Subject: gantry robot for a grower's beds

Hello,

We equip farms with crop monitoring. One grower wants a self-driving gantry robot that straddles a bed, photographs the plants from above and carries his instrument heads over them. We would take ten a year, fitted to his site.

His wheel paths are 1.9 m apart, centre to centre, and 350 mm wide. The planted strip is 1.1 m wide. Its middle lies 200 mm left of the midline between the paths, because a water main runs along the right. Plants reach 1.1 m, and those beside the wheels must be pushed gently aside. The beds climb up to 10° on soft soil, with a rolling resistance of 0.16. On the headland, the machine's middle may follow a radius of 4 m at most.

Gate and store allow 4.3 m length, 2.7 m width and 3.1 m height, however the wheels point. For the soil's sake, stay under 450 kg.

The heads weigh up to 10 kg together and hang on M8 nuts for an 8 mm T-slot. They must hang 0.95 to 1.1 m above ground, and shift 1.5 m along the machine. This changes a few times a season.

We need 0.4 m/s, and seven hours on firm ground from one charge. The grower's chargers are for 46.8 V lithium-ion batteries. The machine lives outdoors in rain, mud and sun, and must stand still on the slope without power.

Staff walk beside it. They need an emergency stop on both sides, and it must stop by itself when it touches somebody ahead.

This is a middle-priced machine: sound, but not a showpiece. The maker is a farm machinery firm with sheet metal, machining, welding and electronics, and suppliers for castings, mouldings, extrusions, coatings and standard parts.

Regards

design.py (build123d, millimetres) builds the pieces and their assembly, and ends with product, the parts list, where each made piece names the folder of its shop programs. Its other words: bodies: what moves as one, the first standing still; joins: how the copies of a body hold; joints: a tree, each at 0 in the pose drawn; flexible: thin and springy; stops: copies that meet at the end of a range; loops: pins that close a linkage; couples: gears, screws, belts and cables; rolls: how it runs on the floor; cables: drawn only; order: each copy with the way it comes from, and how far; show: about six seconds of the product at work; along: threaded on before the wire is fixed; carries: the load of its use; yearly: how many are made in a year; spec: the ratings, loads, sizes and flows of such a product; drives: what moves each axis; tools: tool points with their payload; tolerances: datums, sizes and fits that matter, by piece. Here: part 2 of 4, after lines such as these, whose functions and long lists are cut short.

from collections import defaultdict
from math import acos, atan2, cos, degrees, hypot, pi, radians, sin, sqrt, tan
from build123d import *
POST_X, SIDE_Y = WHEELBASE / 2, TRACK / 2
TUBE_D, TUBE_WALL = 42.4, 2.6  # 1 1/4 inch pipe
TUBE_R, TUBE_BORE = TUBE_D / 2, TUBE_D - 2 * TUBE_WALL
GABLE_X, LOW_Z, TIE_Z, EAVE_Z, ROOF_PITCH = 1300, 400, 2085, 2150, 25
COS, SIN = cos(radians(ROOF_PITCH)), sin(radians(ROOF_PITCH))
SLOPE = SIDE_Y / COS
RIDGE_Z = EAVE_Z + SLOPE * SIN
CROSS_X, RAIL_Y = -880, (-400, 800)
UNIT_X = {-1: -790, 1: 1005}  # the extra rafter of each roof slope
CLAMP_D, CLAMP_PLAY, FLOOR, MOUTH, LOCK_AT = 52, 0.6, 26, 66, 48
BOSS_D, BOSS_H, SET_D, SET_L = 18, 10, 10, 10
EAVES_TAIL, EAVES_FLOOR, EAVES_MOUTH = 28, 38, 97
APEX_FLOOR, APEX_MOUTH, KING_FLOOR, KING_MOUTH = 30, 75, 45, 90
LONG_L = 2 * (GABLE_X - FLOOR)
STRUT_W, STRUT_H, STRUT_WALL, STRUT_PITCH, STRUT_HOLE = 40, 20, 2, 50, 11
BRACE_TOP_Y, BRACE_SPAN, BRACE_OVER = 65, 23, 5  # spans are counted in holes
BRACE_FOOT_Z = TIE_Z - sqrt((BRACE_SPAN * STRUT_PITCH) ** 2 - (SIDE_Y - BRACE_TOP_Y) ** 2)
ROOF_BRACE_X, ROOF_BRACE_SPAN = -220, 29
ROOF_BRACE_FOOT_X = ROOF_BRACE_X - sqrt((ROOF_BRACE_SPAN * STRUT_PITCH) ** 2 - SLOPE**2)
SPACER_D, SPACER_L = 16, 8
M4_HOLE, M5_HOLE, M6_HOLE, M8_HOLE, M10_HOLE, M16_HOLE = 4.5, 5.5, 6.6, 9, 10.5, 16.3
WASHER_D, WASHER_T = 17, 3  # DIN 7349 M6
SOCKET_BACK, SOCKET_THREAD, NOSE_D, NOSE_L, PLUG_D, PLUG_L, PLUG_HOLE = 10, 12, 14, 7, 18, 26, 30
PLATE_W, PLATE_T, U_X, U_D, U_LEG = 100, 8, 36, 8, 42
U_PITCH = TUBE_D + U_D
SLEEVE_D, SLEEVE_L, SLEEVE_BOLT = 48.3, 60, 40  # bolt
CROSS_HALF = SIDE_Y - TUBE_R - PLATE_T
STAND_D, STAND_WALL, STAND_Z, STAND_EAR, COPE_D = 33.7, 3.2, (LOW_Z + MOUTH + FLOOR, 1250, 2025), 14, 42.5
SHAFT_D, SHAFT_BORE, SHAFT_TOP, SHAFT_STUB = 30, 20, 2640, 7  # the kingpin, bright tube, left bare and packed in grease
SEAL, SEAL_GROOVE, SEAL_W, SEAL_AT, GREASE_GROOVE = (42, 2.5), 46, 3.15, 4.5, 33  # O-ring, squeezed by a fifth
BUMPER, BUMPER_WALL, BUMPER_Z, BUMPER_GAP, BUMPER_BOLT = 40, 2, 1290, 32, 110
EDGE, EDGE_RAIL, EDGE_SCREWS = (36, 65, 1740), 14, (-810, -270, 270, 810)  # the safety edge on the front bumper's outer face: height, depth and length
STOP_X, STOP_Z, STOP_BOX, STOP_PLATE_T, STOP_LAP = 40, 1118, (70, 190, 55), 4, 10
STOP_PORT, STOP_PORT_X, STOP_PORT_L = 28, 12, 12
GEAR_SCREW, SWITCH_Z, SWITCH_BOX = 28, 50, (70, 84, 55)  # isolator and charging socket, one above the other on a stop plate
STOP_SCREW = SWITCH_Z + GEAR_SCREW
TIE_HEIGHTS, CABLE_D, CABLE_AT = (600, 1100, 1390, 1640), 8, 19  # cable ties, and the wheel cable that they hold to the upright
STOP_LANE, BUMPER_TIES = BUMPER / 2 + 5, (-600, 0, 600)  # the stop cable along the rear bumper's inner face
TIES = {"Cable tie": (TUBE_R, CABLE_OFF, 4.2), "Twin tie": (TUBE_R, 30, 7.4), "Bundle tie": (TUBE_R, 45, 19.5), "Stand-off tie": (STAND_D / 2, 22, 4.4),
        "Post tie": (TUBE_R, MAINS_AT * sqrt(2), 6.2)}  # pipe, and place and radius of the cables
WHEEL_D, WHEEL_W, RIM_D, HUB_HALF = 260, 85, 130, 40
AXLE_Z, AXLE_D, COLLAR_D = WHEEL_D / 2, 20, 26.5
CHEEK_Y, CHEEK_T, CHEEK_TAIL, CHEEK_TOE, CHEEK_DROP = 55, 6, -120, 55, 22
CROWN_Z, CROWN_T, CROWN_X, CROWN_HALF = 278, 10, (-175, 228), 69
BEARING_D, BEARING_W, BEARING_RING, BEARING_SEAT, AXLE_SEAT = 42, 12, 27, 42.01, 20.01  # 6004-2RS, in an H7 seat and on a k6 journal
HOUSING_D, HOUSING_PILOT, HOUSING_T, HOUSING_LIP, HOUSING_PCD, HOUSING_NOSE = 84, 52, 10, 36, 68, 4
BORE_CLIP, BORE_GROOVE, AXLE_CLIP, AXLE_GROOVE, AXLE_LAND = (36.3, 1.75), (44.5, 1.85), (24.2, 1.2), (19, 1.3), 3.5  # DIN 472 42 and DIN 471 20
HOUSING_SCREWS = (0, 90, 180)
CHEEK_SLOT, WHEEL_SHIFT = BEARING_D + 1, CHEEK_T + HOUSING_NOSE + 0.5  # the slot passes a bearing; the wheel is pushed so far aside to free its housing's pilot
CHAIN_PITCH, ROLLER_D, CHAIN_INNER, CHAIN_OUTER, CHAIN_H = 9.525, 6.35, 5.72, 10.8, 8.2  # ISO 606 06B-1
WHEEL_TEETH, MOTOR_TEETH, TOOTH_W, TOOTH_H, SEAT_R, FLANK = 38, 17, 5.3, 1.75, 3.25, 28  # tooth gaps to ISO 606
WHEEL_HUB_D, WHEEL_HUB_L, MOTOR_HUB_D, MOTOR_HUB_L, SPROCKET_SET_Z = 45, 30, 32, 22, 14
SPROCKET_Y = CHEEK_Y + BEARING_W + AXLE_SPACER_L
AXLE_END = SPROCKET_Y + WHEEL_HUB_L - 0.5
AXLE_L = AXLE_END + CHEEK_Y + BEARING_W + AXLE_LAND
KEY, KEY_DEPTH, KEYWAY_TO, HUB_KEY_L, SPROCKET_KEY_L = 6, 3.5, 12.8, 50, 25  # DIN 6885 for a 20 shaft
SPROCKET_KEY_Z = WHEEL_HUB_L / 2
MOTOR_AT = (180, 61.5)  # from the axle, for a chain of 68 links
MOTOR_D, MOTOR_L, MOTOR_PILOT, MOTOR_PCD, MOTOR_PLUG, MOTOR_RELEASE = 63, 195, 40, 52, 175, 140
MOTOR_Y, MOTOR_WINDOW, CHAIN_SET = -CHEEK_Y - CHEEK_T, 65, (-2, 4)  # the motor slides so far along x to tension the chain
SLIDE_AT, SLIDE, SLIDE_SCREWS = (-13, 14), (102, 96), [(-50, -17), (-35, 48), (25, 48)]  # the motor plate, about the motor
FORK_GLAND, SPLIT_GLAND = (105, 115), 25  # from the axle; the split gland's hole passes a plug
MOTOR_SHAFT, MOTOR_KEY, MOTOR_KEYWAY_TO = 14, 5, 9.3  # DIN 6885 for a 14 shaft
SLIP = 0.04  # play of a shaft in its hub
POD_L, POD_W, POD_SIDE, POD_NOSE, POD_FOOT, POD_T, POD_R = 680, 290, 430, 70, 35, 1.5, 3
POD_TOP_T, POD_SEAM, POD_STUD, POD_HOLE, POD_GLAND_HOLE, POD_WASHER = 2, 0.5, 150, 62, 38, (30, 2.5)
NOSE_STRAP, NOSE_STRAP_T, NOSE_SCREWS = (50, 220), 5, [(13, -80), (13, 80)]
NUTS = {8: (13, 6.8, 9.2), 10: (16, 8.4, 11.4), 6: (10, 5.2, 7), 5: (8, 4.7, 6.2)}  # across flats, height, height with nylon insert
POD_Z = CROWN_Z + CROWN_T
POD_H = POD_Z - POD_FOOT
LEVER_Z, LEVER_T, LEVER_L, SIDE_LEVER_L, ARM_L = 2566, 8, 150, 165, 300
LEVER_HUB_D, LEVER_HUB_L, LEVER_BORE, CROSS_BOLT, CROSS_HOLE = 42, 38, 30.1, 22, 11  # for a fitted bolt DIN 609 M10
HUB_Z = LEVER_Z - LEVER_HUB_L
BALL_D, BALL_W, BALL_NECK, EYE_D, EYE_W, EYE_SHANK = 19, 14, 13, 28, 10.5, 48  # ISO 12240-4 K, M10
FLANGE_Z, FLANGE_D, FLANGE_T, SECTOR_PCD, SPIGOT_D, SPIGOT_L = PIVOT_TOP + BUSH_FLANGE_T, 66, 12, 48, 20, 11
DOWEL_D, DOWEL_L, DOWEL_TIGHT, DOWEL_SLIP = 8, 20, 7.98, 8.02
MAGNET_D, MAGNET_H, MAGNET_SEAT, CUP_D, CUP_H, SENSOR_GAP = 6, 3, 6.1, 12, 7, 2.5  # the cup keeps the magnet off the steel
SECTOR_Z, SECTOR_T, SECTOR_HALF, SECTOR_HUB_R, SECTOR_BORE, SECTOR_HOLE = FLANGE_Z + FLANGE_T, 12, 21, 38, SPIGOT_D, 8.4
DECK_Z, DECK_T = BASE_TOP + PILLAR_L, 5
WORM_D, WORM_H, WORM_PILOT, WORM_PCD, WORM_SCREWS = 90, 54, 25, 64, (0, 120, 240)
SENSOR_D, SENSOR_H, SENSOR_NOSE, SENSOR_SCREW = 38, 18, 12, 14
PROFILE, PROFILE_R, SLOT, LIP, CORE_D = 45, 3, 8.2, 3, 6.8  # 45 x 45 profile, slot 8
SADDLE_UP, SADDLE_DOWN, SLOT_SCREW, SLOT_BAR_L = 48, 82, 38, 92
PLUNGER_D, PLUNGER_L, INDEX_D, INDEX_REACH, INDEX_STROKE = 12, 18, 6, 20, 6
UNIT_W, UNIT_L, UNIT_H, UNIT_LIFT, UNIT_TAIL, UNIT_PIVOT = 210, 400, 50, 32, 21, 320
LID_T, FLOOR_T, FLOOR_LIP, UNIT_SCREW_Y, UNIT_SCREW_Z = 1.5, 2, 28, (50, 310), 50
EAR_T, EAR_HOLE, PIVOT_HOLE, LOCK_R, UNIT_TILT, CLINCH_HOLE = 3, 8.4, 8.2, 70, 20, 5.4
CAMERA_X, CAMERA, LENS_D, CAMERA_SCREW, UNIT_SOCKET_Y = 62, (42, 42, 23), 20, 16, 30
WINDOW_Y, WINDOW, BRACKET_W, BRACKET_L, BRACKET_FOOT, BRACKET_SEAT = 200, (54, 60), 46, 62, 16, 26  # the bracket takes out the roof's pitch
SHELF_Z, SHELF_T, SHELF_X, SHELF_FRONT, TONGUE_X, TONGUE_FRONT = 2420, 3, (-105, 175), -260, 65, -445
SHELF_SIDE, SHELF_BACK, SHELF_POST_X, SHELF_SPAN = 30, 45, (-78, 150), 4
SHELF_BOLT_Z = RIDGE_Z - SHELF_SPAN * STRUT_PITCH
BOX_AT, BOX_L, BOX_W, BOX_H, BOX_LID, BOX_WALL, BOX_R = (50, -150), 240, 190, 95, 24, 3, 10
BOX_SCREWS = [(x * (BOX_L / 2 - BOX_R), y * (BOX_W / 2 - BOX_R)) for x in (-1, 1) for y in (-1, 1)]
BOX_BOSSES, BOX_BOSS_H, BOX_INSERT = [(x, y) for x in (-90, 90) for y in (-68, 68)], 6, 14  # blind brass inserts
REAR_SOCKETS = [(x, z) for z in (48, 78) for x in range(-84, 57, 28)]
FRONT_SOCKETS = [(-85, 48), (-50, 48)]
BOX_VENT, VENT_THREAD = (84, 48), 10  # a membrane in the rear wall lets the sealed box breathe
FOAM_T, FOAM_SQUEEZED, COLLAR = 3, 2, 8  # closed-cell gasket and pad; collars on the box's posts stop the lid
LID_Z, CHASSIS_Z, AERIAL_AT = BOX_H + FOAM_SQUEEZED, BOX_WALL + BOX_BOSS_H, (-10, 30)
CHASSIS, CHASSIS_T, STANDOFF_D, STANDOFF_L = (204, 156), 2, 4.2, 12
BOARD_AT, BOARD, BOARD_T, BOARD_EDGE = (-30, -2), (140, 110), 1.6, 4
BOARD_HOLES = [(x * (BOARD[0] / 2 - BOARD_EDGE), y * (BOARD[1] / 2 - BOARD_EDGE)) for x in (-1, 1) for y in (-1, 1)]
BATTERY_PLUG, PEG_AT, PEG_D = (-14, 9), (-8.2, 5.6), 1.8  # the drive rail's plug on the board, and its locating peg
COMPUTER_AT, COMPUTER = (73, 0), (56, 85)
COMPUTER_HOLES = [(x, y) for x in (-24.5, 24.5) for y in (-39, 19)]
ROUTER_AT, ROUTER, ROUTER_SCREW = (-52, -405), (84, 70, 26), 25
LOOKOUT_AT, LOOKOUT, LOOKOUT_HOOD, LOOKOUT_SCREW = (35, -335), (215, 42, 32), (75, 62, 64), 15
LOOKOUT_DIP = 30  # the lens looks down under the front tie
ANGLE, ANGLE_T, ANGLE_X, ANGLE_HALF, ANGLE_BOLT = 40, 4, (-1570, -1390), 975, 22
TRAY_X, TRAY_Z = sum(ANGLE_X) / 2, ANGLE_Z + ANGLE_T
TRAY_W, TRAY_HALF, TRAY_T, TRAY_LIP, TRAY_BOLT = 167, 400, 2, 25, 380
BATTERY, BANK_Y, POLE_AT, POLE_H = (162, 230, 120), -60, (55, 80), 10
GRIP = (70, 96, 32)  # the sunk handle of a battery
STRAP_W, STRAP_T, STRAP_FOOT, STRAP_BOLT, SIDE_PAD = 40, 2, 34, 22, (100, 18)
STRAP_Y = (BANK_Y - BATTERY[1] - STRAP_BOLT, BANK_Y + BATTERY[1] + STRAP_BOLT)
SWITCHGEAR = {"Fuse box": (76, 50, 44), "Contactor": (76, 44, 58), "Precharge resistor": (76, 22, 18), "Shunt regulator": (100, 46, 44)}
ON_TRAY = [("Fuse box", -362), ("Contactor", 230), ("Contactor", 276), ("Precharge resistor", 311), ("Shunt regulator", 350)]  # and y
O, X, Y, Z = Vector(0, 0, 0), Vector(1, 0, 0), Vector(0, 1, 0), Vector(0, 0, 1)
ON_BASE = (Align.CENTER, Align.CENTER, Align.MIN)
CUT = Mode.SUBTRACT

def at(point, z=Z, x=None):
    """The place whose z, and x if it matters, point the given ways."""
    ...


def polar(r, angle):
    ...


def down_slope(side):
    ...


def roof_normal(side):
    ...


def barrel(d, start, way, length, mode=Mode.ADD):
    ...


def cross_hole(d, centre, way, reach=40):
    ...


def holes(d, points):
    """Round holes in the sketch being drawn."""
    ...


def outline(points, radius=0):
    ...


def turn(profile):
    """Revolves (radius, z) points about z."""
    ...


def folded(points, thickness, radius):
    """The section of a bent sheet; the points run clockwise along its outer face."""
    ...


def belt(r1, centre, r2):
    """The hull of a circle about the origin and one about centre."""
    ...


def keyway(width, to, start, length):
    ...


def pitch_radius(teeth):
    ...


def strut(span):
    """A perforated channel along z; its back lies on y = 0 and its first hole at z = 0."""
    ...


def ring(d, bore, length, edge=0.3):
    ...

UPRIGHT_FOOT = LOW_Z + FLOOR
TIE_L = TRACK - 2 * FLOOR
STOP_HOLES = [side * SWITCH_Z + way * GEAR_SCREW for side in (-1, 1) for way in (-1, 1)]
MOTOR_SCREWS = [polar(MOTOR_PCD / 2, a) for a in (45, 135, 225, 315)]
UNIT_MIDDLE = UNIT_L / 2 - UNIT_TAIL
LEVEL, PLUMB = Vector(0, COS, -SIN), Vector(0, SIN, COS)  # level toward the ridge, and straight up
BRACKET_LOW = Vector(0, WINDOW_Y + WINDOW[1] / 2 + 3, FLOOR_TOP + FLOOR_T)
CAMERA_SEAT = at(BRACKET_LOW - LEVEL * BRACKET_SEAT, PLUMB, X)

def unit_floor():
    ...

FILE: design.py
def make_left_unit_floor():
    """Mirrored, so that its camera looks down between the tool bars."""
    with BuildPart() as part:
        add(mirror(unit_floor(), Plane.YZ, mode=Mode.PRIVATE))
    return part.part


def make_camera_bracket():
    high = BRACKET_LOW - LEVEL * BRACKET_L
    heel = high - PLUMB * BRACKET_L * SIN / COS
    with BuildPart() as part:
        section = folded([(p.Y, p.Z) for p in (heel - Y * BRACKET_FOOT, heel, high, BRACKET_LOW, BRACKET_LOW + Y * BRACKET_FOOT)], FLOOR_T, FLOOR_T)
        extrude(Plane.YZ * section, BRACKET_W / 2, both=True)
        for d, x in ((LENS_D + 0.5, 0), (M4_HOLE, -CAMERA_SCREW), (M4_HOLE, CAMERA_SCREW)):
            barrel(d, CAMERA_SEAT.position + X * x, -PLUMB, FLOOR_T, CUT)
    return part.part


def make_unit_lid():
    top, bend = UNIT_LIFT + UNIT_H, 2 * LID_T + 0.5
    with BuildPart() as part:
        across = folded([(-UNIT_W / 2, UNIT_LIFT), (-UNIT_W / 2, top), (UNIT_W / 2, top), (UNIT_W / 2, UNIT_LIFT)], LID_T, LID_T)
        extrude(Plane.XZ.offset(-UNIT_MIDDLE) * across, UNIT_L / 2 - bend, both=True)
        along = folded([(-UNIT_TAIL, UNIT_LIFT), (-UNIT_TAIL, top), (UNIT_L - UNIT_TAIL, top), (UNIT_L - UNIT_TAIL, UNIT_LIFT)], LID_T, LID_T)
        extrude(Plane.YZ * along, UNIT_W / 2 - bend, both=True)
        for y in UNIT_SCREW_Y:
            cross_hole(M4_HOLE, (0, y, UNIT_SCREW_Z), X, UNIT_W)
    return part.part


def make_unit_ear():
    with BuildPart() as part:
        with BuildSketch() as sketch:
            Polygon((-14, UNIT_LIFT), (-14, -13), (LOCK_R + 14, -44), (LOCK_R + 14, UNIT_LIFT), align=None)
            fillet([v for v in sketch.vertices() if v.Y < 0], 8)
            holes(EAR_HOLE, [(0, 0)])
            with BuildLine(mode=Mode.PRIVATE):
                swing = CenterArc((0, 0), LOCK_R, -UNIT_TILT, UNIT_TILT)
            SlotArc(swing, EAR_HOLE, mode=CUT)
        extrude(amount=EAR_T)
    return part.part


# ---------------------------------------------------------------- control shelf and battery tray, in the robot's x and y


def pair(centre, half):
    return [(centre[0] - half, centre[1]), (centre[0] + half, centre[1])]


def make_shelf_post():
    return strut(SHELF_SPAN)


def make_shelf():
    (left, right), bend = SHELF_X, 2 * SHELF_T
    with BuildPart() as part:
        with BuildSketch() as sketch:
            Polygon((left + bend, TUBE_R - bend), (left + bend, TONGUE_FRONT), (TONGUE_X, TONGUE_FRONT), (TONGUE_X, SHELF_FRONT), (right, SHELF_FRONT), (right, TUBE_R - bend), align=None)
            fillet([v for v in sketch.vertices() if v.X > 0 > v.Y], 10)
            holes(M4_HOLE, [Vector(BOX_AT) + p for p in BOX_SCREWS])
            holes(M5_HOLE, pair(ROUTER_AT, ROUTER_SCREW) + pair(LOOKOUT_AT, LOOKOUT_SCREW))
        extrude(amount=-SHELF_T)
        side = folded([(left, -SHELF_SIDE), (left, 0), (left + 2 * bend, 0)], SHELF_T, SHELF_T)
        extrude(Plane.XZ.offset(-TONGUE_FRONT) * side, TUBE_R - bend - SHELF_T - TONGUE_FRONT, dir=Y)
        back = folded([(TUBE_R - 2 * bend, 0), (TUBE_R, 0), (TUBE_R, -SHELF_BACK)], SHELF_T, SHELF_T)
        extrude(Plane.YZ.offset(right) * back, right - left - bend - SHELF_T, dir=-X)
        for x in SHELF_POST_X:
            cross_hole(M10_HOLE, (x, TUBE_R, SHELF_BOLT_Z - SHELF_Z), Y, SHELF_T)
    return part.part


STANDOFFS = [Vector(BOARD_AT) + p for p in BOARD_HOLES] + [Vector(COMPUTER_AT) + p for p in COMPUTER_HOLES]


def make_chassis_plate():
    with BuildPart() as part:
        with BuildSketch():
            RectangleRounded(*CHASSIS, 8)
            holes(M4_HOLE, BOX_BOSSES)
            holes(STANDOFF_D, STANDOFFS)  # for M3 and M2.5 clinch stand-offs
            holes(8, [Vector(BOARD_AT) + p.position for p in GridLocations(20, 20, 5, 4)])
        extrude(amount=CHASSIS_T)
    return part.part


def box_rim():
    """The wall of the control box, with a post in each corner."""
    with BuildSketch(mode=Mode.PRIVATE) as sketch:
        RectangleRounded(BOX_L, BOX_W, BOX_R)
        with BuildSketch(mode=Mode.PRIVATE) as room:
            Rectangle(BOX_L - 2 * BOX_WALL, BOX_W - 2 * BOX_WALL)
            with Locations(*BOX_SCREWS):
                RectangleRounded(2 * BOX_R - 4, 2 * BOX_R - 4, 0.5, mode=CUT)
        add(room.sketch, mode=CUT)
    return sketch.sketch


def make_box_gasket():
    with BuildPart() as part:
        with BuildSketch():
            add(box_rim())
            holes(COLLAR + 0.4, BOX_SCREWS)
        extrude(amount=FOAM_T)
    return part.part


def make_control_board():
    with BuildPart() as part:
        with BuildSketch():
            Rectangle(*BOARD)
            holes(3.2, BOARD_HOLES)
            holes(PEG_D, [Vector(BATTERY_PLUG) + PEG_AT])
        extrude(amount=BOARD_T)
    return part.part


def make_battery_rail():
    with BuildPart() as part:
        with BuildSketch():
            Polygon((0, 0), (ANGLE, 0), (ANGLE, ANGLE_T), (ANGLE_T, ANGLE_T), (ANGLE_T, ANGLE), (0, ANGLE), align=None)
        extrude(amount=ANGLE_HALF, both=True)
        for side in (-1, 1):
            cross_hole(M8_HOLE, (ANGLE_BOLT, 0, side * SIDE_Y), Y)
            cross_hole(M6_HOLE, (ANGLE_BOLT, 0, side * TRAY_BOLT), Y)
    return part.part


TRAY_BOLTS = [p for y in (-TRAY_BOLT, TRAY_BOLT) for p in pair((0, y), TRAY_X - ANGLE_X[0] - ANGLE_BOLT)]


def make_battery_tray():
    with BuildPart() as part:
        section = folded([(TRAY_W / 2, TRAY_LIP), (TRAY_W / 2, 0), (-TRAY_W / 2, 0), (-TRAY_W / 2, TRAY_LIP)], TRAY_T, TRAY_T)
        extrude(Plane.XZ * section, TRAY_HALF, both=True)
        with BuildSketch():
            with Locations(*TRAY_BOLTS, *[(0, y) for y in STRAP_Y]):
                Circle(M6_HOLE / 2)
            with Locations(*[p for _, y in ON_TRAY for p in pair((0, y), GEAR_SCREW)]):
                Circle(M5_HOLE / 2)
        extrude(amount=TRAY_T, mode=CUT)
    return part.part


STRAP_TOP = BATTERY[2] + FOAM_SQUEEZED + STRAP_T


def make_strap_pad():
    with BuildPart() as part:
        with BuildSketch():
            RectangleRounded(STRAP_W, 2 * BATTERY[1] - 20, 5)
        extrude(amount=FOAM_T)
    return part.part


def make_side_pad():
    with BuildPart() as part:
        with BuildSketch():
            RectangleRounded(*SIDE_PAD, 5)
        extrude(amount=FOAM_T)
    return part.part


def make_battery_strap():
    leg, top = BATTERY[1] + FOAM_SQUEEZED + STRAP_T, STRAP_TOP
    half = [(leg, top), (leg, STRAP_T), (BATTERY[1] + STRAP_FOOT, STRAP_T)]
    with BuildPart() as part:
        extrude(Plane.YZ * folded([(-y, z) for y, z in half[::-1]] + half, STRAP_T, STRAP_T), STRAP_W / 2, both=True)
        for y in STRAP_Y:
            cross_hole(M6_HOLE, (0, y - BANK_Y, 0), Z)
    return part.part


# ---------------------------------------------------------------- bought: tube clamps

RISE = Vector(0, COS, SIN)


def socket(way, floor=FLOOR, mouth=MOUTH, centre=O, d=TUBE_D):
    return Vector(centre), way, floor, mouth, d


def eaves_clamp(hand):
    tie = Vector(0, 0, TIE_Z - EAVE_Z)
    return ([socket(RISE, -EAVES_TAIL), socket(-Z, EAVES_FLOOR, EAVES_MOUTH), socket(Y, centre=tie), socket(X * hand)],
            {"rafter": (RISE * LOCK_AT, -X * hand), "upright": (tie, -Y), "tie": (tie + Y * LOCK_AT, -X * hand), "rail": (X * hand * LOCK_AT, -Y)})


# Each clamp: its sockets, and for each set screw the point on the tube's axis and the side that it comes from.
CLAMPS = {
    "Tee": ([socket(Z, -FLOOR, FLOOR), socket(X)], {"run": (O, Y), "branch": (X * LOCK_AT, Y)}),
    "Reducing tee": ([socket(Z, -FLOOR, FLOOR), socket(X, d=STAND_D)], {"run": (O, -X), "stand-off": (X * LOCK_AT, -Z)}),
    "Elbow": ([socket(Z), socket(X)], {"upright": (Z * LOCK_AT, -X), "rail": (X * LOCK_AT, -Z)}),
    "Eaves clamp A": eaves_clamp(1),
    "Eaves clamp B": eaves_clamp(-1),
    "Apex clamp": ([socket(down_slope(-1), APEX_FLOOR, APEX_MOUTH), socket(down_slope(1), APEX_FLOOR, APEX_MOUTH), socket(-Z, KING_FLOOR, KING_MOUTH), socket(X)],
                   {-1: (down_slope(-1) * 55, -X), 1: (down_slope(1) * 55, -X), "post": (Z * -70, -X), "ridge": (X * LOCK_AT, Y)}),
}


def gripped(screw):
    return (STAND_D if screw == "stand-off" else TUBE_D) / 2


def make_clamp(kind):
    sockets, screws = CLAMPS[kind]
    with BuildPart() as part:
        if all(floor > 0 for _, _, floor, _, _ in sockets):
            Sphere(CLAMP_D / 2 + 0.5, rotation=(20, 30, 0))
        for k, (centre, way, floor, mouth, d) in enumerate(sockets):
            start = min(floor, 0)
            barrel(d + CLAMP_D - TUBE_D - 0.2 * k, centre + way * start, way, mouth - start)
        for screw, (point, way) in screws.items():
            barrel(BOSS_D, point, way, gripped(screw) + BOSS_H)
        for centre, way, floor, mouth, d in sockets:
            through = floor < 0
            barrel(d + CLAMP_PLAY, centre + way * (floor - 20 * through), way, mouth - floor + 20 * through, CUT)
        for screw, (point, way) in screws.items():
            barrel(SET_D, point, way, gripped(screw) + BOSS_H, CUT)
    return part.part


def make_plug(d, bore):
    # Plugs and caps grip by soft ribs about 1 mm oversize; these are drawn as a plain spigot
    r = bore / 2 + 0.04
    with BuildPart() as part:
        turn([(0, 3), (d / 2 - 1.5, 3), (d / 2, 1.5), (d / 2, 0), (r, 0), (r, -11), (r - 1, -12), (r - 2, -12), (r - 2, 0), (0, 0)])
    return part.part


def make_kingpin_cap():
    r, low = SHAFT_D / 2 - 0.02, LEVER_Z + LEVER_T - SHAFT_TOP
    with BuildPart() as part:
        turn([(0, 0), (r, 0), (r, low), (r + 1.5, low), (r + 1.5, 0), (r, 1.5), (0, 1.5)])
    return part.part


def make_bumper_plug():
    inner = BUMPER - 2 * BUMPER_WALL
    with BuildPart() as part:
        with BuildSketch():
            RectangleRounded(BUMPER, BUMPER, 2 * BUMPER_WALL)
        extrude(amount=3)
        with BuildSketch():
            RectangleRounded(inner, inner, BUMPER_WALL)
            Rectangle(inner - 4, inner - 4, mode=CUT)
        extrude(amount=-12)
    return part.part


def make_profile_cap():
    with BuildPart() as part:
        with BuildSketch():
            RectangleRounded(PROFILE, PROFILE, PROFILE_R)
        extrude(amount=3)
        chamfer(part.edges().group_by(Axis.Z)[-1], 1)
        barrel(CORE_D + 0.08, O, -Z, 8)
    return part.part


# ---------------------------------------------------------------- bought: fasteners

HEX_HEADS, FITTED_THREAD = {6: 4, 8: 5.3, 10: 6.4}, 19.5
CAP_HEADS = {2.5: (4.5, 2), 3: (5.5, 2.5), 4: (7, 3), 5: (8.5, 4), 6: (10, 5), 8: (13, 6), 10: (16, 8)}  # head and key
BUTTON_HEADS = {4: (7.6, 2.2, 2.5), 5: (9.5, 2.75, 3), 8: (14, 4.4, 5)}  # head, height and key


def hexagon(across, z, height, mode=Mode.ADD):
    with BuildSketch(Plane.XY.offset(z), mode=Mode.PRIVATE) as sketch:
        RegularPolygon(across / 2, 6, major_radius=False)
    extrude(sketch.sketch, height, mode=mode)


def make_bolt(d, length):
    with BuildPart() as part:
        hexagon(NUTS[d][0], 0, HEX_HEADS[d])
        barrel(d, O, -Z, length)
    return part.part


def make_fitted_bolt(d, length):
    with BuildPart() as part:
        add(make_bolt(d, length))
        barrel(CROSS_HOLE - 0.02, O, -Z, length - FITTED_THREAD)
    return part.part


def make_cap_screw(d, length):
    head, key = CAP_HEADS[d]
    with BuildPart() as part:
        barrel(head, O, Z, d)
        barrel(d, O, -Z, length)
        hexagon(key, d, -0.55 * d, CUT)
    return part.part


def make_button_screw(d, length):
    head, high, key = BUTTON_HEADS[d]
    with BuildPart() as part:
        turn([(0, high), (0.22 * head, high), (0.45 * head, 0.4 * high), (head / 2, 0.15 * high), (head / 2, 0), (d / 2, 0), (d / 2, -length), (0, -length)])
        hexagon(key, high, -0.6 * high, CUT)
    return part.part


def make_set_screw(d, length):
    with BuildPart() as part:
        turn([(0, 0), (d / 2, 0), (d / 2, 0.6 - length), (d / 2 - 0.6, -length), (0, -length)])
        hexagon(d / 2, 0, -0.39 * length, CUT)
    return part.part


def make_nut(d, across, height, collar=0):
    with BuildPart() as part:
        hexagon(across, 0, height)
        if collar:
            barrel(0.9 * across, O, Z, collar)
        cross_hole(d, O, Z)
    return part.part


def make_wing_nut():
    with BuildPart() as part:
        turn([(0, 0), (10, 0), (8, 13), (0, 13)])
        extrude(Plane.XZ * outline([(-8, 4), (8, 4), (25, 23), (17, 26), (7, 13), (-7, 13), (-17, 26), (-25, 23)]), 2, both=True)
        cross_hole(10, O, Z)
    return part.part


def make_u_bolt():
    with BuildPart() as part:
        with BuildSketch():
            with Locations((0, U_PITCH / 2)):
                Circle(U_D / 2)
        revolve(axis=Axis.X, revolution_arc=180)
        for side in (-1, 1):
            barrel(U_D, (0, side * U_PITCH / 2, 0), -Z, U_LEG)
    return part.part


def make_slot_bar():
    side = [(SLOT / 2 - 0.2, 2), (SLOT / 2 - 0.2, 0), (9.5, 0), (9.5, -5), (7, -8)]
    with BuildPart() as part:
        extrude(Plane.XZ * outline(side + [(-x, z) for x, z in side[::-1]]), SLOT_BAR_L / 2, both=True)
        for y in (-SLOT_SCREW, SLOT_SCREW):
            cross_hole(8, (0, y, 0), Z)
    return part.part


def make_plunger_body():
    with BuildPart() as part:
        barrel(PLUNGER_D, O, -Z, PLATE_T - 0.5)
        hexagon(14, 0, 6)
        barrel(PLUNGER_D, O, Z, PLUNGER_L)
        cross_hole(INDEX_D + 0.06, O, Z)
    return part.part


def make_index_pin():
    # Its spring lies inside the plunger's body
    r, tip = INDEX_D / 2, -PLATE_T - INDEX_REACH
    with BuildPart() as part:
        turn([(0, tip), (r - 0.5, tip), (r, tip + 0.5), (r, PLUNGER_L), (7, PLUNGER_L), (7, PLUNGER_L + 9), (12.5, PLUNGER_L + 13), (12.5, PLUNGER_L + 17), (9, PLUNGER_L + 20), (0, PLUNGER_L + 20)])
    return part.part


def make_nipple():
    with BuildPart() as part:
        turn([(0, -5), (3, -5), (3, 3), (2.3, 4), (2.3, 5), (3.25, 6.5), (3.25, 7.5), (2, 9.5), (0, 9.5)])
        hexagon(7, 0, 3)
    return part.part


def make_seal():
    with BuildPart() as part:
        Torus(sum(SEAL) / 2, SEAL[1] / 2)
    return part.part


def make_circlip(d, bore, thickness):
    # Drawn without its lugs
    with BuildPart() as part:
        add(ring(d, bore, thickness, 0))
        keyway(4, d, 0, thickness)
    return part.part


def make_key(length):
    with BuildPart() as part:
        with BuildSketch():
            SlotOverall(length, KEY)
        extrude(amount=KEY)
    return part.part


def make_dowel():
    with BuildPart() as part:
        barrel(DOWEL_D, O, Z, DOWEL_L)
        chamfer(part.edges().filter_by(GeomType.CIRCLE), 0.8)
    return part.part


def make_clinch_nut():
    with BuildPart() as part:
        turn([(2, -0.9), (2.7, -0.9), (2.7, 0), (3.95, 0), (3.95, 2), (2, 2)])
    return part.part


def make_split_gland():
    # Its halves close round a finished lead and grip it
    with BuildPart() as part:
        barrel(SPLIT_GLAND, O, -Z, CROWN_T)
        hexagon(30, 0, 7)
        cross_hole(CABLE_D + 0.5, O, Z)
    return part.part


def make_socket():
    with BuildPart() as part:
        barrel(NOSE_D, O, -Z, SOCKET_BACK)
        hexagon(19, -3, 3)
        barrel(16, O, Z, SOCKET_THREAD)
        barrel(NOSE_D, Z * SOCKET_THREAD, Z, NOSE_L)
    return part.part


def make_cable_plug():
    # The coupling nut is drawn in one with the keyed body
    with BuildPart() as part:
        turn([(NOSE_D / 2, 0), (PLUG_D / 2, 0), (PLUG_D / 2, 13), (7, 15), (5.5, PLUG_L), (0, PLUG_L), (0, NOSE_L + 1), (NOSE_D / 2, NOSE_L + 1)])
    return part.part


def make_rod_eye():
    with BuildPart() as part:
        Cylinder(EYE_D / 2, EYE_W)
        barrel(10, O, X, EYE_SHANK)
        cross_hole(BALL_NECK + 0.03, O, Z)
    return part.part


def make_rod_ball():
    # The ball swivels in its eye; it is drawn as a spool that only turns
    with BuildPart() as part:
        Sphere(BALL_D / 2)
        Box(EYE_D, EYE_D, EYE_W + 0.06, mode=CUT)
        Cylinder(BALL_NECK / 2, EYE_W + 1)
        Box(EYE_D, EYE_D, BALL_W, mode=Mode.INTERSECT)
        cross_hole(10.05, O, Z)
    return part.part


# ---------------------------------------------------------------- bought: wheel and drives


def make_tyre():
    lugs, tread = 16, 9
    with BuildPart() as part:
        with BuildSketch(Plane.XZ) as section:
            with Locations((RIM_D / 2, 0)):
                Rectangle((WHEEL_D - RIM_D) / 2, WHEEL_W, align=(Align.MIN, Align.CENTER))
            fillet(section.vertices().group_by(Axis.X)[-1], 22)
            chamfer(section.vertices().group_by(Axis.X)[0], 10)
        revolve(axis=Axis.Z)
        for side in (-1, 1):
            with BuildSketch(Plane.XY.offset(side * 6)):
                with PolarLocations(WHEEL_D / 2, lugs, start_angle=(side + 2) * 90 / lugs):
                    Rectangle(2 * tread, 18)
            extrude(amount=side * WHEEL_W / 2, mode=CUT)
    return part.part


def make_rim():
    r, half = RIM_D / 2, WHEEL_W / 2 - 10
    side = [(0, HUB_HALF), (20, HUB_HALF), (20, 3), (r - 4, 3), (r - 4, half + 2), (r + 3, half + 9), (r + 6, half + 6), (r, half)]
    with BuildPart() as part:
        turn([(x, -z) for x, z in side] + side[::-1])
        cross_hole(AXLE_D + SLIP, O, Z, HUB_HALF)
        keyway(KEY, KEYWAY_TO, -HUB_HALF, 2 * HUB_HALF)
    return part.part


def make_chain():
    # The link plates are drawn as two bands
    big, small = pitch_radius(WHEEL_TEETH), pitch_radius(MOTOR_TEETH)
    middle, spread = degrees(atan2(*MOTOR_AT[::-1])), degrees(acos((big - small) / hypot(*MOTOR_AT)))

    def seated(teeth, centre, start, wrap):
        angles = sorted((90 + k * 360 / teeth - start) % 360 for k in range(teeth))
        return [Vector(centre) + polar(pitch_radius(teeth), start + a) for a in angles if a <= wrap + 180 / teeth]

    def free(a, b):
        links = round((b - a).length / CHAIN_PITCH)
        return [a + (b - a) * k / links for k in range(1, links)]

    on_wheel, on_motor = seated(WHEEL_TEETH, O, middle + spread, 360 - 2 * spread), seated(MOTOR_TEETH, MOTOR_AT, middle - spread, 2 * spread)
    with BuildPart() as part:
        with BuildSketch(Plane.XY.offset(CHAIN_INNER / 2), Plane.XY.offset(-CHAIN_OUTER / 2)):
            add(belt(big + CHAIN_H / 2, MOTOR_AT, small + CHAIN_H / 2))
            add(belt(big - CHAIN_H / 2, MOTOR_AT, small - CHAIN_H / 2), mode=CUT)
        extrude(amount=(CHAIN_OUTER - CHAIN_INNER) / 2)
        with Locations(*on_wheel, *free(on_wheel[-1], on_motor[0]), *on_motor, *free(on_motor[-1], on_wheel[0])):
            Cylinder(ROLLER_D / 2, CHAIN_INNER)
    return part.part


def make_wheel_motor():
    """Planetary gear, motor, then brake, encoder and driver; the flange lies on z = 0."""
    # The brake's release lever stays where it is put, so that the robot can be pushed; it is drawn in one with the case
    r = MOTOR_D / 2
    with BuildPart() as part:
        turn([(0, 3), (MOTOR_PILOT / 2, 3), (MOTOR_PILOT / 2, 0), (r, 0), (r, -66), (r - 1.5, -66), (r - 1.5, -130), (r, -130), (r, 3 - MOTOR_L), (r - 3, -MOTOR_L), (0, -MOTOR_L)])
        barrel(PLUG_D, Z * -MOTOR_PLUG, Y, r + 2)
        barrel(NOSE_D, Z * -MOTOR_PLUG, Y, r + 2 + NOSE_L)
        barrel(6, Z * -MOTOR_RELEASE, X, r + 30)
        barrel(14, (r + 30, 0, -MOTOR_RELEASE), X, 20)
        barrel(MOTOR_SHAFT + 0.1, (0, 0, -20), Z, 30, CUT)
        for point in MOTOR_SCREWS:
            barrel(5, point, -Z, 10, CUT)
    return part.part


def make_motor_shaft(length, key_from):
    # The key is drawn in one with the shaft
    with BuildPart() as part:
        barrel(MOTOR_SHAFT - SLIP, (0, 0, -20), Z, length + 20)
        with BuildSketch(Plane.YZ):
            with Locations((0, (key_from + length - 2) / 2)):
                SlotOverall(length - 2 - key_from, MOTOR_KEY, rotation=90)
        extrude(amount=MOTOR_KEYWAY_TO - 0.3)
    return part.part


WORM_DRIVER = ((62, -62, 22), (140, 10, 54))  # corners of the driver's box


def make_steering_motor():
    """Worm box, motor can and driver; the flange lies on z = 0 and the shaft points down."""
    low, high = map(Vector, WORM_DRIVER)
    with BuildPart() as part:
        barrel(WORM_D, O, Z, WORM_H)
        fillet(part.edges().group_by(Axis.Z)[-1], 6)
        barrel(WORM_PILOT - SLIP, O, -Z, 3)
        barrel(32, (-25, 36, 32), X, 70)
        barrel(56, (38, 36, 32), X, 110)
        with Locations((low + high) / 2):
            Box(*(high - low))
        barrel(MOTOR_SHAFT + 0.1, (0, 0, 20), -Z, 30, CUT)
        for a in WORM_SCREWS:
            barrel(6, polar(WORM_PCD / 2, a), Z, 12, CUT)
    return part.part


def make_angle_sensor():
    with BuildPart() as part:
        barrel(SENSOR_D, O, Z, SENSOR_H)
        chamfer(part.edges().group_by(Axis.Z)[-1], 2)
        barrel(SENSOR_NOSE, O, -Z, DECK_Z + DECK_T - SECTOR_Z - SPIGOT_L - CUP_H - SENSOR_GAP)
        for side in (-1, 1):
            barrel(4, (0, side * SENSOR_SCREW, 0), Z, 8, CUT)
    return part.part


# ---------------------------------------------------------------- bought: electrics


def casing(size, radius, screws=(), d=5):
    """A box with round corners on z = 0, tapped from below."""
    with BuildSketch(mode=Mode.PRIVATE) as sketch:
        RectangleRounded(size[0], size[1], radius)
    extrude(sketch.sketch, size[2])
    for point in screws:
        barrel(d, point, Z, 12, CUT)


STOP_SCREWS = [(0, -STOP_SCREW), (0, STOP_SCREW)]


def make_stop_station():
    with BuildPart() as part:
        casing(STOP_BOX, 6, STOP_SCREWS)
        chamfer(part.edges().group_by(Axis.Z)[-1], 2)
        for x in (-STOP_PORT_X, STOP_PORT_X):  # the plugs of the stop cables are drawn in one with the station
            barrel(16, (x, STOP_BOX[1] / 2, STOP_PORT), Y, STOP_PORT_L)
        barrel(22, (0, 0, STOP_BOX[2]), -Z, 15, CUT)
    return part.part


def make_stop_button():
    with BuildPart() as part:
        turn([(0, -15), (11, -15), (11, 0), (14, 0), (14, 12), (20, 14), (20, 20), (14, 25), (0, 26)])
    return part.part


def make_safety_edge():
    """Along z, with its rail on y = 0. The contact chain lies in the hollow rubber's tip."""
    high, deep, length = EDGE
    with BuildPart() as part:
        with BuildSketch() as section:
            Rectangle(high, deep, align=(Align.CENTER, Align.MIN))
            fillet(section.vertices().group_by(Axis.Y)[-1], high / 2 - 3)
        extrude(amount=length / 2, both=True)
        for z in EDGE_SCREWS:
            barrel(5, Z * z, Y, EDGE_RAIL, CUT)
    return part.part


SWITCH_SCREWS = [(0, -GEAR_SCREW), (0, GEAR_SCREW)]


def make_isolator():
    _, long, high = SWITCH_BOX
    with BuildPart() as part:
        casing(SWITCH_BOX, 6, SWITCH_SCREWS)
        chamfer(part.edges().group_by(Axis.Z)[-1], 2)
        barrel(24, (0, long / 2, STOP_PORT), Y, 20)
        barrel(46, Z * high, Z, 5)
        with Locations(Z * high):
            Box(12, 44, 18, align=ON_BASE)
    return part.part


def make_charging_socket():
    with BuildPart() as part:
        casing(SWITCH_BOX, 6, SWITCH_SCREWS)
        chamfer(part.edges().group_by(Axis.Z)[-1], 2)
        barrel(40, Z * SWITCH_BOX[2], Z, 12)
    return part.part

def make_battery():
    with BuildPart() as part:
        casing(BATTERY, 10)
        chamfer(part.edges().filter_by(Plane.XY), 3)
        for point in pair((0, POLE_AT[1]), POLE_AT[0]):
            barrel(16, (*point, BATTERY[2]), Z, POLE_H)
        with Locations(Z * (BATTERY[2] - GRIP[2])):
            Box(*GRIP, align=ON_BASE, mode=CUT)
        barrel(12, (0, -GRIP[1] / 2, BATTERY[2] - 7), Y, GRIP[1])
    return part.part


def make_switchgear(name):
    with BuildPart() as part:
        casing(SWITCHGEAR[name], 5, pair((0, 0), GEAR_SCREW))
    return part.part


def make_control_box():
    with BuildPart() as part:
        casing((BOX_L, BOX_W, BOX_WALL), BOX_R)
        extrude(box_rim(), BOX_H, dir=Z)
        for x, y in BOX_BOSSES:
            barrel(12, (x, y, 0), Z, CHASSIS_Z)
            barrel(4, (x, y, CHASSIS_Z), -Z, BOX_BOSS_H + 1, CUT)
        for x, y in BOX_SCREWS:
            barrel(COLLAR, (x, y, BOX_H), Z, FOAM_SQUEEZED)
            barrel(4, (x, y, LID_Z), -Z, BOX_INSERT, CUT)
            barrel(4, (x, y, 0), Z, BOX_INSERT, CUT)
        for side, sockets in ((1, [*REAR_SOCKETS, BOX_VENT]), (-1, FRONT_SOCKETS)):
            for x, z in sockets:
                cross_hole(M16_HOLE, (x, side * BOX_W / 2, z), Y, 2 * BOX_WALL)
    return part.part


def make_box_lid():
    with BuildPart() as part:
        extrude(box_rim(), BOX_LID, dir=Z)
        with BuildSketch(Plane.XY.offset(BOX_LID)):
            RectangleRounded(BOX_L, BOX_W, BOX_R)
        extrude(amount=-BOX_WALL)
        chamfer(part.edges().group_by(Axis.Z)[-1], 2)
        for point in BOX_SCREWS:
            cross_hole(M4_HOLE, point, Z)
        cross_hole(M16_HOLE, AERIAL_AT, Z)
    return part.part


def make_box_vent():
    # The membrane and the sealing ring under the head are drawn in one with it
    with BuildPart() as part:
        turn([(5, -VENT_THREAD), (7.5, -VENT_THREAD), (8, 0.5 - VENT_THREAD), (8, 0), (5, 0)])
        hexagon(19, 0, 4)
        barrel(18, Z * 4, Z, 4)
    return part.part


def make_aerial():
    with BuildPart() as part:
        turn([(0, -10), (8, -10), (8, 0), (14, 0), (14, 8), (9, 14), (8, 72), (5, 78), (0, 78)])
    return part.part


def make_computer():
    with BuildPart() as part:
        casing((*COMPUTER, BOARD_T), 3)
        for point in COMPUTER_HOLES:
            cross_hole(2.7, point, Z)
        with Locations((0, -10, BOARD_T)):
            Box(38, 42, 12, align=ON_BASE)
        with Locations(*[(x, COMPUTER[1] / 2 - 9, BOARD_T) for x in (-18, 0, 18)]):
            Box(15, 18, 15, align=ON_BASE)
    return part.part


WHIPS = [(-28, -20, 110), (-28, 20, 110), (12, -20, 175), (12, 20, 175)]  # x, y and length
WHIP_LEAN = 28


def make_router():
    with BuildPart() as part:
        casing(ROUTER, 5, pair((0, 0), ROUTER_SCREW))
        for x, y, length in WHIPS:
            barrel(12, (x, y, ROUTER[2]), Z, 10)
            with Locations(Pos(x, y, ROUTER[2] + 4) * Rot(0, WHIP_LEAN, 0)):
                Cone(4.5, 2.5, length, align=ON_BASE)
    return part.part


def make_forward_camera():
    (length, wide, high), (reach, mouth_w, mouth_h) = LOOKOUT, LOOKOUT_HOOD
    tail = -LOOKOUT_SCREW - 10
    with BuildPart() as part:
        neck = Plane.YZ.offset(tail + length).shift_origin((tail + length, 0, high / 2))
        with BuildSketch(neck):
            RectangleRounded(wide, high, 6)
        extrude(amount=-length)
        for inset, mode in ((0, Mode.ADD), (4, CUT)):
            with BuildSketch(neck):
                RectangleRounded(wide - inset, high - inset, 6)
            with BuildSketch(neck.offset(reach)):
                RectangleRounded(mouth_w - inset, mouth_h - inset, 6)
            loft(mode=mode)
        with Locations(neck.origin + (reach / 2, 0, -high / 2 + 2)):  # the hood is open below
            Box(reach, wide - 10, mouth_h, align=(Align.CENTER, Align.CENTER, Align.MAX), mode=CUT)
        barrel(20, neck.origin - X * 6 + Z * 4, X.rotate(Axis.Y, LOOKOUT_DIP), 20)
        for point in pair((0, 0), LOOKOUT_SCREW):
            barrel(5, point, Z, 12, CUT)
    return part.part


def make_crop_camera():
    with BuildPart() as part:
        casing(CAMERA, 4, pair((0, 0), CAMERA_SCREW), 4)
        barrel(LENS_D, O, -Z, 6)
    return part.part


def make_tie(kind):
    r, offset, cables = TIES[kind]
    with BuildPart() as part:
        with BuildSketch():
            add(belt(r + 1.2, (offset, 0), cables + 1.2))
            add(belt(r, (offset, 0), cables), mode=CUT)
        extrude(amount=7)
    return part.part


def make_bumper_tie():
    """Round the rear bumper and the stop cable on its inner face."""
    wide = BUMPER / 2 + STOP_LANE + 2.7
    with BuildPart() as part:
        with BuildSketch():
            with Locations(((wide - BUMPER) / 2, 0)):
                RectangleRounded(wide + 2.4, BUMPER + 2.4, 2 * BUMPER_WALL + 1.2)
                RectangleRounded(wide, BUMPER, 2 * BUMPER_WALL, mode=CUT)
        extrude(amount=7)
    return part.part


def make_magnet():
    with BuildPart() as part:
        barrel(MAGNET_D, O, Z, MAGNET_H)
    return part.part


# ---------------------------------------------------------------- where each copy stands, and the order in which it is put on

places, bodies, joins, order, joints, loops, couples, drives, stops, plugs = defaultdict(list), {"frame": []}, [], [], [], [], [], [], [], []
HERE = Location()


def turned(place, way):
    return (place * Pos(way)).position - place.position


def plain(vector):
    return [round(v, 4) for v in vector]


def place_of(name):
    piece, _, number = name.rpartition("-")
    return places[piece][int(number) - 1]


class Bench:
    """A sub-assembly, whose origin comes to stand at base. Ways in are given in the coordinates of the piece that comes."""

    def __init__(self, name, base=HERE, body="frame"):
        self.name, self.base, self.body, self.steps = name, base, body, []

    def copy(self, piece, place, body=None):
        places[piece].append(self.base * place)
        name = f"{piece}-{len(places[piece])}"
        bodies.setdefault(body or self.body, []).append(name)
        return name

    def step(self, names, way=Z, travel=60):
        self.steps.append({"put": names, "from": plain(turned(place_of(names[0]), way)), "travel": travel})
        return names

    def put(self, piece, place=HERE, way=Z, travel=60, body=None, **joined):
        name, = self.step([self.copy(piece, place, body)], way, travel)
        for how, others in joined.items():
            joins.extend([name, other, how] for other in others)
        return name

    def take(self, other, way=Z, travel=60, seat=None):
        """seat: where the group stands, from its place, before a last short move seats it."""
        order.append({"group": other.name, "steps": other.steps})
        way_in = {"path": [plain(turned(other.base, move)) for move in (seat, way * travel)]} if seat else {"from": plain(turned(other.base, way)), "travel": travel}
        self.steps.append({"put": ["@" + other.name], **way_in})

    def screw(self, piece, head, out=Z, body=None):
        """Screws that have neither a lock nut nor a locking patch go in with thread locker."""
        return self.put(piece, at(head, out), travel=int(piece.rpartition("x")[2]) + 10, body=body)

    def bolt(self, piece, head, out, grip, body=None):
        """A bolt through grip, with a self-locking nut. Through an open pipe it works in shear, and is done up to 6 N m only."""
        name = self.screw(piece, head, out, body)
        size, _, length = piece.rpartition(" ")[2].partition("x")
        self.put(f"Lock nut {size}", at(Vector(head) - out * grip, -out), travel=round(int(length) - grip + 10), body=body)
        return name

    def washered_bolt(self, piece, face, out, grip, body=None):
        """An M6 bolt and lock nut with a thick washer under each; gives the washer under the head."""
        washer = self.put("Thick washer", at(face, out), travel=10, body=body)
        self.screw(piece, Vector(face) + out * WASHER_T, out, body)
        for piece, depth in (("Thick washer", grip), ("Lock nut M6", grip + WASHER_T)):
            self.put(piece, at(Vector(face) - out * depth, -out), travel=20, body=body)
        return washer

    def lock(self, clamp, *screws):
        for screw in screws:
            point, way = CLAMPS[clamp.rpartition("-")[0]][1][screw]
            self.put("Set screw M10x10", self.base.inverse() * place_of(clamp) * at(point + way * (gripped(screw) + SET_L), way), travel=20)

    def connector(self, kind, inside, out, wall):
        """A panel socket and its nut. The plug goes on when the cables are laid."""
        self.put(f"{kind} socket", at(inside, out), -Z, SOCKET_THREAD + NOSE_L + 2)
        self.put("Gland nut", at(Vector(inside) + out * wall, out), travel=20)
        plugs.append((f"{kind} plug", self.base * at(Vector(inside) + out * SOCKET_THREAD, out), self.body))

    def u_bolt(self, centre, back):
        name = self.put("U-bolt", at(centre, back, X), travel=70)
        for side in (-1, 1):
            self.put("Lock nut M8", at(centre + Z * side * U_PITCH / 2 - back * (TUBE_R + PLATE_T), -back), travel=25)
        return name


def joint(name, kind, on, moves, point, axis, **more):
    joints.append({"name": name, "type": kind, "on": on, "moves": moves, "at": plain(point), "axis": plain(axis), **more})


robot = Bench("robot")
SIDES, ENDS, HANDS = (-1, 1), {-1: "rear", 1: "front"}, {-1: "right", 1: "left"}
CORNERS = {(end, side): f"{ENDS[end]} {HANDS[side]}" for end in ENDS for side in SIDES}
RIDGE = Z * RIDGE_Z


def facing(end, x, y=0):
    """A place at one end of the robot whose +x points to the middle."""
    return Pos(end * x, y, 0) * Rot(0, 0, 90 * (end + 1))


# Roof
eaves, apex, rail_tees, rafters = {}, {}, {}, {}


def gable(end):
    bench = Bench(f"{ENDS[end]} gable", facing(end, GABLE_X))
    bench.put("Front tie" if end > 0 else "Rear tie", at((0, -TIE_L / 2, TIE_Z), Y, X))
    tee = bench.put("Tee", at(Z * TIE_Z, Y, Z), travel=SIDE_Y + 20)
    bench.lock(tee, "run")
    for y in RAIL_Y if end > 0 else ():
        rail_tees[y] = bench.put("Tee", at((0, -y, TIE_Z), Y, X), Z * (1 if y < 0 else -1), SIDE_Y)
        bench.lock(rail_tees[y], "run")
    for side, piece in zip(SIDES, ("Eaves clamp A", "Eaves clamp B")):
        eaves[end, -end * side] = bench.put(piece, at((0, side * SIDE_Y, EAVE_Z), Z, X * -side), -Y)
        bench.lock(eaves[end, -end * side], "tie")
    bench.put("King post", Pos(0, 0, TIE_Z + FLOOR))
    bench.lock(tee, "branch")
    apex[end] = bench.put("Apex clamp", Pos(RIDGE))
    bench.lock(apex[end], "post")
    for side in SIDES:
        down = down_slope(side)
        rafters[end, -end * side] = rafter = bench.put("Rafter", at(RIDGE + down * APEX_FLOOR, down), travel=SLOPE + 20)
        bench.lock(apex[end], side)
        bench.lock(eaves[end, -end * side], "rafter")
        bench.put("Rafter plug", at(RIDGE + down * (SLOPE + EAVES_TAIL), down), press=[rafter])
    return bench


robot.take(gable(-1))
robot.put("Braced eave rail", at((-LONG_L / 2, -SIDE_Y, EAVE_Z), X, roof_normal(-1)))
robot.put("Long rail", at((-LONG_L / 2, SIDE_Y, EAVE_Z), X))
ridge = robot.put("Ridge", at((-LONG_L / 2, 0, RIDGE_Z), X, Z))
unit_rafters = {}
for side, x in UNIT_X.items():
    bench, down = Bench(f"{HANDS[side]} unit rafter"), down_slope(side)
    top = RIDGE + X * x
    unit_rafters[side] = bench.put("Unit rafter", at(top + down * FLOOR, down, X))
    tees = [bench.put("Tee", at(top + down * s, way.cross(-roof_normal(side)), way), -X) for s, way in ((0, down), (SLOPE, -down))]
    for tee in tees:
        bench.lock(tee, "branch")
    robot.take(bench, X, GABLE_X - x + 40)
    for tee in tees:
        robot.lock(tee, "run")
robot.take(gable(1), -X)
for end in ENDS:
    robot.lock(apex[end], "ridge")
    for side in SIDES:
        robot.lock(eaves[end, side], "rail")


def brace(piece, foot, top, out, travel):
    way, lift = (top - foot).normalized(), out * (TUBE_R + SPACER_L)
    for point in (foot, top):
        robot.put("Spacer", at(point + out * TUBE_R, out), travel=20)
    robot.put(piece, at(foot + lift, way, out.cross(way)), Y, travel)
    for point in (foot, top):
        robot.bolt("Bolt M10x70", point + lift + out * STRUT_WALL, out, STRUT_WALL + SPACER_L + TUBE_D)


brace("Roof brace", Vector(ROOF_BRACE_FOOT_X, -SIDE_Y, EAVE_Z), RIDGE + X * ROOF_BRACE_X, -roof_normal(-1), 1000)

# Carrier rails and their cross tube
rails = []
for y in RAIL_Y:
    rails.append(robot.put("Carrier rail", at((CROSS_X + FLOOR, y, TIE_Z), X), -Z))
    robot.lock(rail_tees[y], "branch")
cross = Bench("cross tube")
cross.put("Cross tube", at((CROSS_X, -CROSS_HALF, TIE_Z), Y, X))
cross_tees = [cross.put("Tee", at((CROSS_X, y, TIE_Z), Y, X), Z * side, SIDE_Y) for y, side in zip(RAIL_Y, SIDES)]
for side in SIDES:
    bracket = Bench(f"{HANDS[side]} cross bracket")
    plate = bracket.put("End plate", at((CROSS_X, side * CROSS_HALF, EAVE_Z), Y * side, X * -side))
    bracket.put("Sleeve", at((CROSS_X, side * CROSS_HALF, TIE_Z), Y * -side, Z), weld=[plate])
    cross.take(bracket, Y * side, SLEEVE_L + 10)
    cross.bolt("Bolt M8x60", (CROSS_X, side * (CROSS_HALF - SLEEVE_BOLT), TIE_Z + SLEEVE_D / 2), Z, SLEEVE_D)
robot.take(cross, -X)
for tee in cross_tees:
    robot.lock(tee, "run", "branch")
for side in SIDES:
    for x in (-U_X, U_X):
        robot.u_bolt(Vector(CROSS_X + x, side * SIDE_Y, EAVE_Z), Y * side)

# Uprights and lower rails
uprights, leg_tees = {}, defaultdict(list)
for end, side in CORNERS:
    foot = Vector(end * GABLE_X, side * SIDE_Y, 0)
    uprights[end, side] = robot.put("Front upright" if end > 0 else "Upright", Pos(foot + Z * UPRIGHT_FOOT), -Z, 80)
    robot.lock(eaves[end, side], "upright")
    for z in STAND_Z[::-1]:
        leg_tees[end, side].append(robot.put("Reducing tee", at(foot + Z * z, Z, X * end), -Z, z - LOW_Z + 10))
        robot.lock(leg_tees[end, side][-1], "run")
for side in SIDES:
    bench = Bench(f"{HANDS[side]} lower rail")
    bench.put("Long rail", at((-LONG_L / 2, side * SIDE_Y, LOW_Z), X))
    elbows = [bench.put("Elbow", at((end * GABLE_X, side * SIDE_Y, LOW_Z), Z, X * -end), -X) for end in ENDS]
    robot.take(bench, -Z)
    for elbow in elbows:
        robot.lock(elbow, "rail", "upright")
for side, piece in zip(SIDES, ("Short brace", "Long brace")):
    brace(piece, Vector(GABLE_X, side * SIDE_Y, BRACE_FOOT_Z), Vector(GABLE_X, side * BRACE_TOP_Y, TIE_Z), X, 40)


# Legs, each about its kingpin. Steel seams are MIG fillets, and the fork is welded in a jig; the hood is TIG welded.
def bearing_seat(side):
    return at((0, side * CHEEK_Y, AXLE_Z), Y * side, X * -side)


def wheel_set(name, base):
    """Each bearing is pressed on to the axle by its inner ring."""
    bench, centre = Bench(f"{name} wheel", base, f"{name} wheel"), Z * AXLE_Z
    axle = bench.put("Axle", at(centre - Y * AXLE_END, Y, Z))
    bench.put("Hub key", at(centre + Z * (AXLE_D / 2 - KEY_DEPTH), Z, Y), travel=20)
    _, tyre = bench.step([bench.copy(piece, at(centre, Y, Z)) for piece in ("Rim", "Tyre")], -Z, AXLE_L)
    bench.put("Axle spacer", at(centre - Y * HUB_HALF, -Y), travel=80)
    unit = Bench(f"{name} bearing unit", base, f"{name} leg")
    unit.put("Locating housing", bearing_seat(-1))
    for side, where in ((-1, unit), (1, bench)):
        inner, _ = where.step([where.copy("Bearing inner ring", bearing_seat(side), bench.body), where.copy("Bearing outer ring", bearing_seat(side), unit.body)], Z * side)
        joins.append([inner, axle, "press"])
    bench.steps.append({"put": [bench.copy("Axle circlip", bearing_seat(1) * Pos(0, 0, BEARING_W))], "in_place": "opened"})
    unit.put("Housing circlip", bearing_seat(-1) * Pos(0, 0, -BORE_CLIP[1]), -Z, 10)
    bench.take(unit, -Y, 80)
    return bench, tyre


def wheel_drive(leg, name):
    """Wheel, gearmotor and chain, into the fork."""
    wheel, tyre = wheel_set(name, leg.base)
    leg.take(wheel, -Z, WHEEL_D, seat=-Y * WHEEL_SHIFT)
    leg.put("Floating housing", bearing_seat(1), travel=30)
    centre, motor = Z * AXLE_Z, Vector(MOTOR_AT[0], 0, AXLE_Z + MOTOR_AT[1])
    for side in SIDES:
        for x, z in (polar(HOUSING_PCD / 2, a) for a in HOUSING_SCREWS):
            leg.screw("Cap screw M6x16", centre + (x, side * (CHEEK_Y + CHEEK_T + HOUSING_T), z), Y * side)
    leg.put("Motor plate", at(motor + Y * MOTOR_Y, -Y, X))
    for x, z in SLIDE_SCREWS:
        leg.screw("Cap screw M6x12", motor + (x, MOTOR_Y - CHEEK_T, z), -Y)
    flange = at(motor + Y * MOTOR_Y, -Y, Z)
    by = leg.step([leg.copy("Wheel motor", flange), leg.copy("Wheel motor shaft", flange, f"{name} motor")], -Z, MOTOR_L)
    for x, z in MOTOR_SCREWS:
        leg.screw("Cap screw M5x12", motor + (x, MOTOR_Y - CHEEK_T, z), -Y)
    small = leg.put("Motor sprocket", at(motor - Y * (SPROCKET_Y + TOOTH_W), Y, Z), -Z, body=f"{name} motor")
    leg.screw("Set screw M6x8", motor + (0, SPROCKET_SET_Z - SPROCKET_Y - TOOTH_W, -(MOTOR_SHAFT - SLIP) / 2 - 8), -Z, f"{name} motor")
    leg.put("Axle spacer", at(centre - Y * (CHEEK_Y + BEARING_W), -Y), body=wheel.body)
    leg.put("Sprocket key", at(centre + (0, SPROCKET_KEY_Z - AXLE_END, AXLE_D / 2 - KEY_DEPTH), Z, Y), travel=15, body=wheel.body)
    big = leg.put("Wheel sprocket", at(centre - Y * SPROCKET_Y, -Y, Z), body=wheel.body)
    leg.put("Axle washer", at(centre - Y * (SPROCKET_Y + WHEEL_HUB_L), -Y), body=wheel.body)
    leg.screw("Bolt M8x20", centre - Y * (SPROCKET_Y + WHEEL_HUB_L + 3), -Y, wheel.body)  # the key carries the torque
    chain = leg.copy("Chain", at(centre - Y * (SPROCKET_Y + TOOTH_W / 2), -Y, X))
    leg.steps.append({"put": [chain], "in_place": "wound"})  # laid round both sprockets and closed by its connecting link
    leg.put("Drive plug", at(motor + (-MOTOR_D / 2 - 2, MOTOR_Y + MOTOR_PLUG, 0), -X), travel=20)
    leg.put("Split gland", Pos(FORK_GLAND[0], 0, POD_Z), travel=20)
    joint(wheel.body, "hinge", leg.body, wheel.body, (leg.base * Pos(centre)).position, Y)
    joint(f"{name} motor", "hinge", leg.body, f"{name} motor", (leg.base * Pos(motor)).position, Y)
    couples.append({"follows": f"{name} motor", "drive": wheel.body, "between": [small, big], "belt": chain})
    # 200 W at 3000 rpm through 40:1 and 38:17. Rated pull is 1380 N; 10 degrees uphill on soft soil (resistance 0.16) asks 1240. The brake holds 71 N m.
    drives.append({"joint": wheel.body, "by": by, "rated": 45, "peak": 80, "speed": 200, "brake": True})
    return [wheel.body, tyre]


def lever_set(name, piece, base):
    bench = Bench(f"{name} lever", base, name)
    hub = bench.put("Lever hub", Pos(0, 0, HUB_Z))
    bench.put(piece, Pos(0, 0, LEVER_Z), weld=[hub])
    return bench


def cross_bolt(bench, x=0, body=None):
    bench.bolt("Fitted bolt M10x60", (x, LEVER_HUB_D / 2, HUB_Z + CROSS_BOLT), Y, LEVER_HUB_D, body)


def wheel_cover(name, base):
    """Both halves go on from the sides of the finished leg, and come off the same way."""
    bench = Bench(f"{name} cover", base, f"{name} leg")
    for side in SIDES:
        half, about = Bench(f"{name} cover, {HANDS[side]} half", base, bench.body), Rot(0, 0, 90 * (1 - side))
        top = half.put("Cover top", at(Z * (POD_Z + POD_TOP_T * (side < 0)), Z * side, X))
        skirt = half.put("Cover skirt", about * Pos(0, 0, POD_FOOT), Y, weld=[top])
        half.put("Nose strap", about * at((POD_T - POD_L / 2, 0, POD_FOOT + POD_H / 2), X, -Y), weld=[skirt])
        bench.take(half, Y * side, POD_W / 2)
    for side in SIDES:
        for y, z in NOSE_SCREWS:
            bench.screw("Button screw M5x8", (side * POD_L / 2, side * y, POD_FOOT + POD_H / 2 + z), X * side)
        for piece, z in (("Cover washer", 0), ("Wave washer", POD_WASHER[1]), ("Wing nut", POD_WASHER[1] + 0.5)):
            bench.put(piece, Pos(side * POD_STUD, 0, POD_Z + POD_TOP_T + z), travel=35)
    robot.steps += bench.steps


def post_fittings(column, post, end, side):
    """Each post carries a stop button on its outer side, and the rear right one also the isolator and the charging socket on its inner side."""
    for way in (-1, 1) if (end, side) == (-1, -1) else (-1,):
        out = Y * end * side * way
        column.put("Stop plate", at(out * TUBE_R + Z * STOP_Z, out, X), weld=[post])
        face = at(out * (TUBE_R + STOP_PLATE_T) + X * STOP_X + Z * STOP_Z, out, Z.cross(out))
        if way > 0:
            column.put("Isolator", face * Pos(0, SWITCH_Z))
            column.put("Charging socket", face * Pos(0, -SWITCH_Z))
        else:
            column.step([column.copy("Stop station", face), column.copy("Stop button", face * Pos(0, 0, STOP_BOX[2]))])
        for z in STOP_HOLES if way > 0 else (-STOP_SCREW, STOP_SCREW):
            column.screw("Cap screw M5x12", face.position + Z * z - out * STOP_PLATE_T, -out)


wheels, leg_bases, posts, stand_offs, bumpers = [], {}, {}, {}, {}
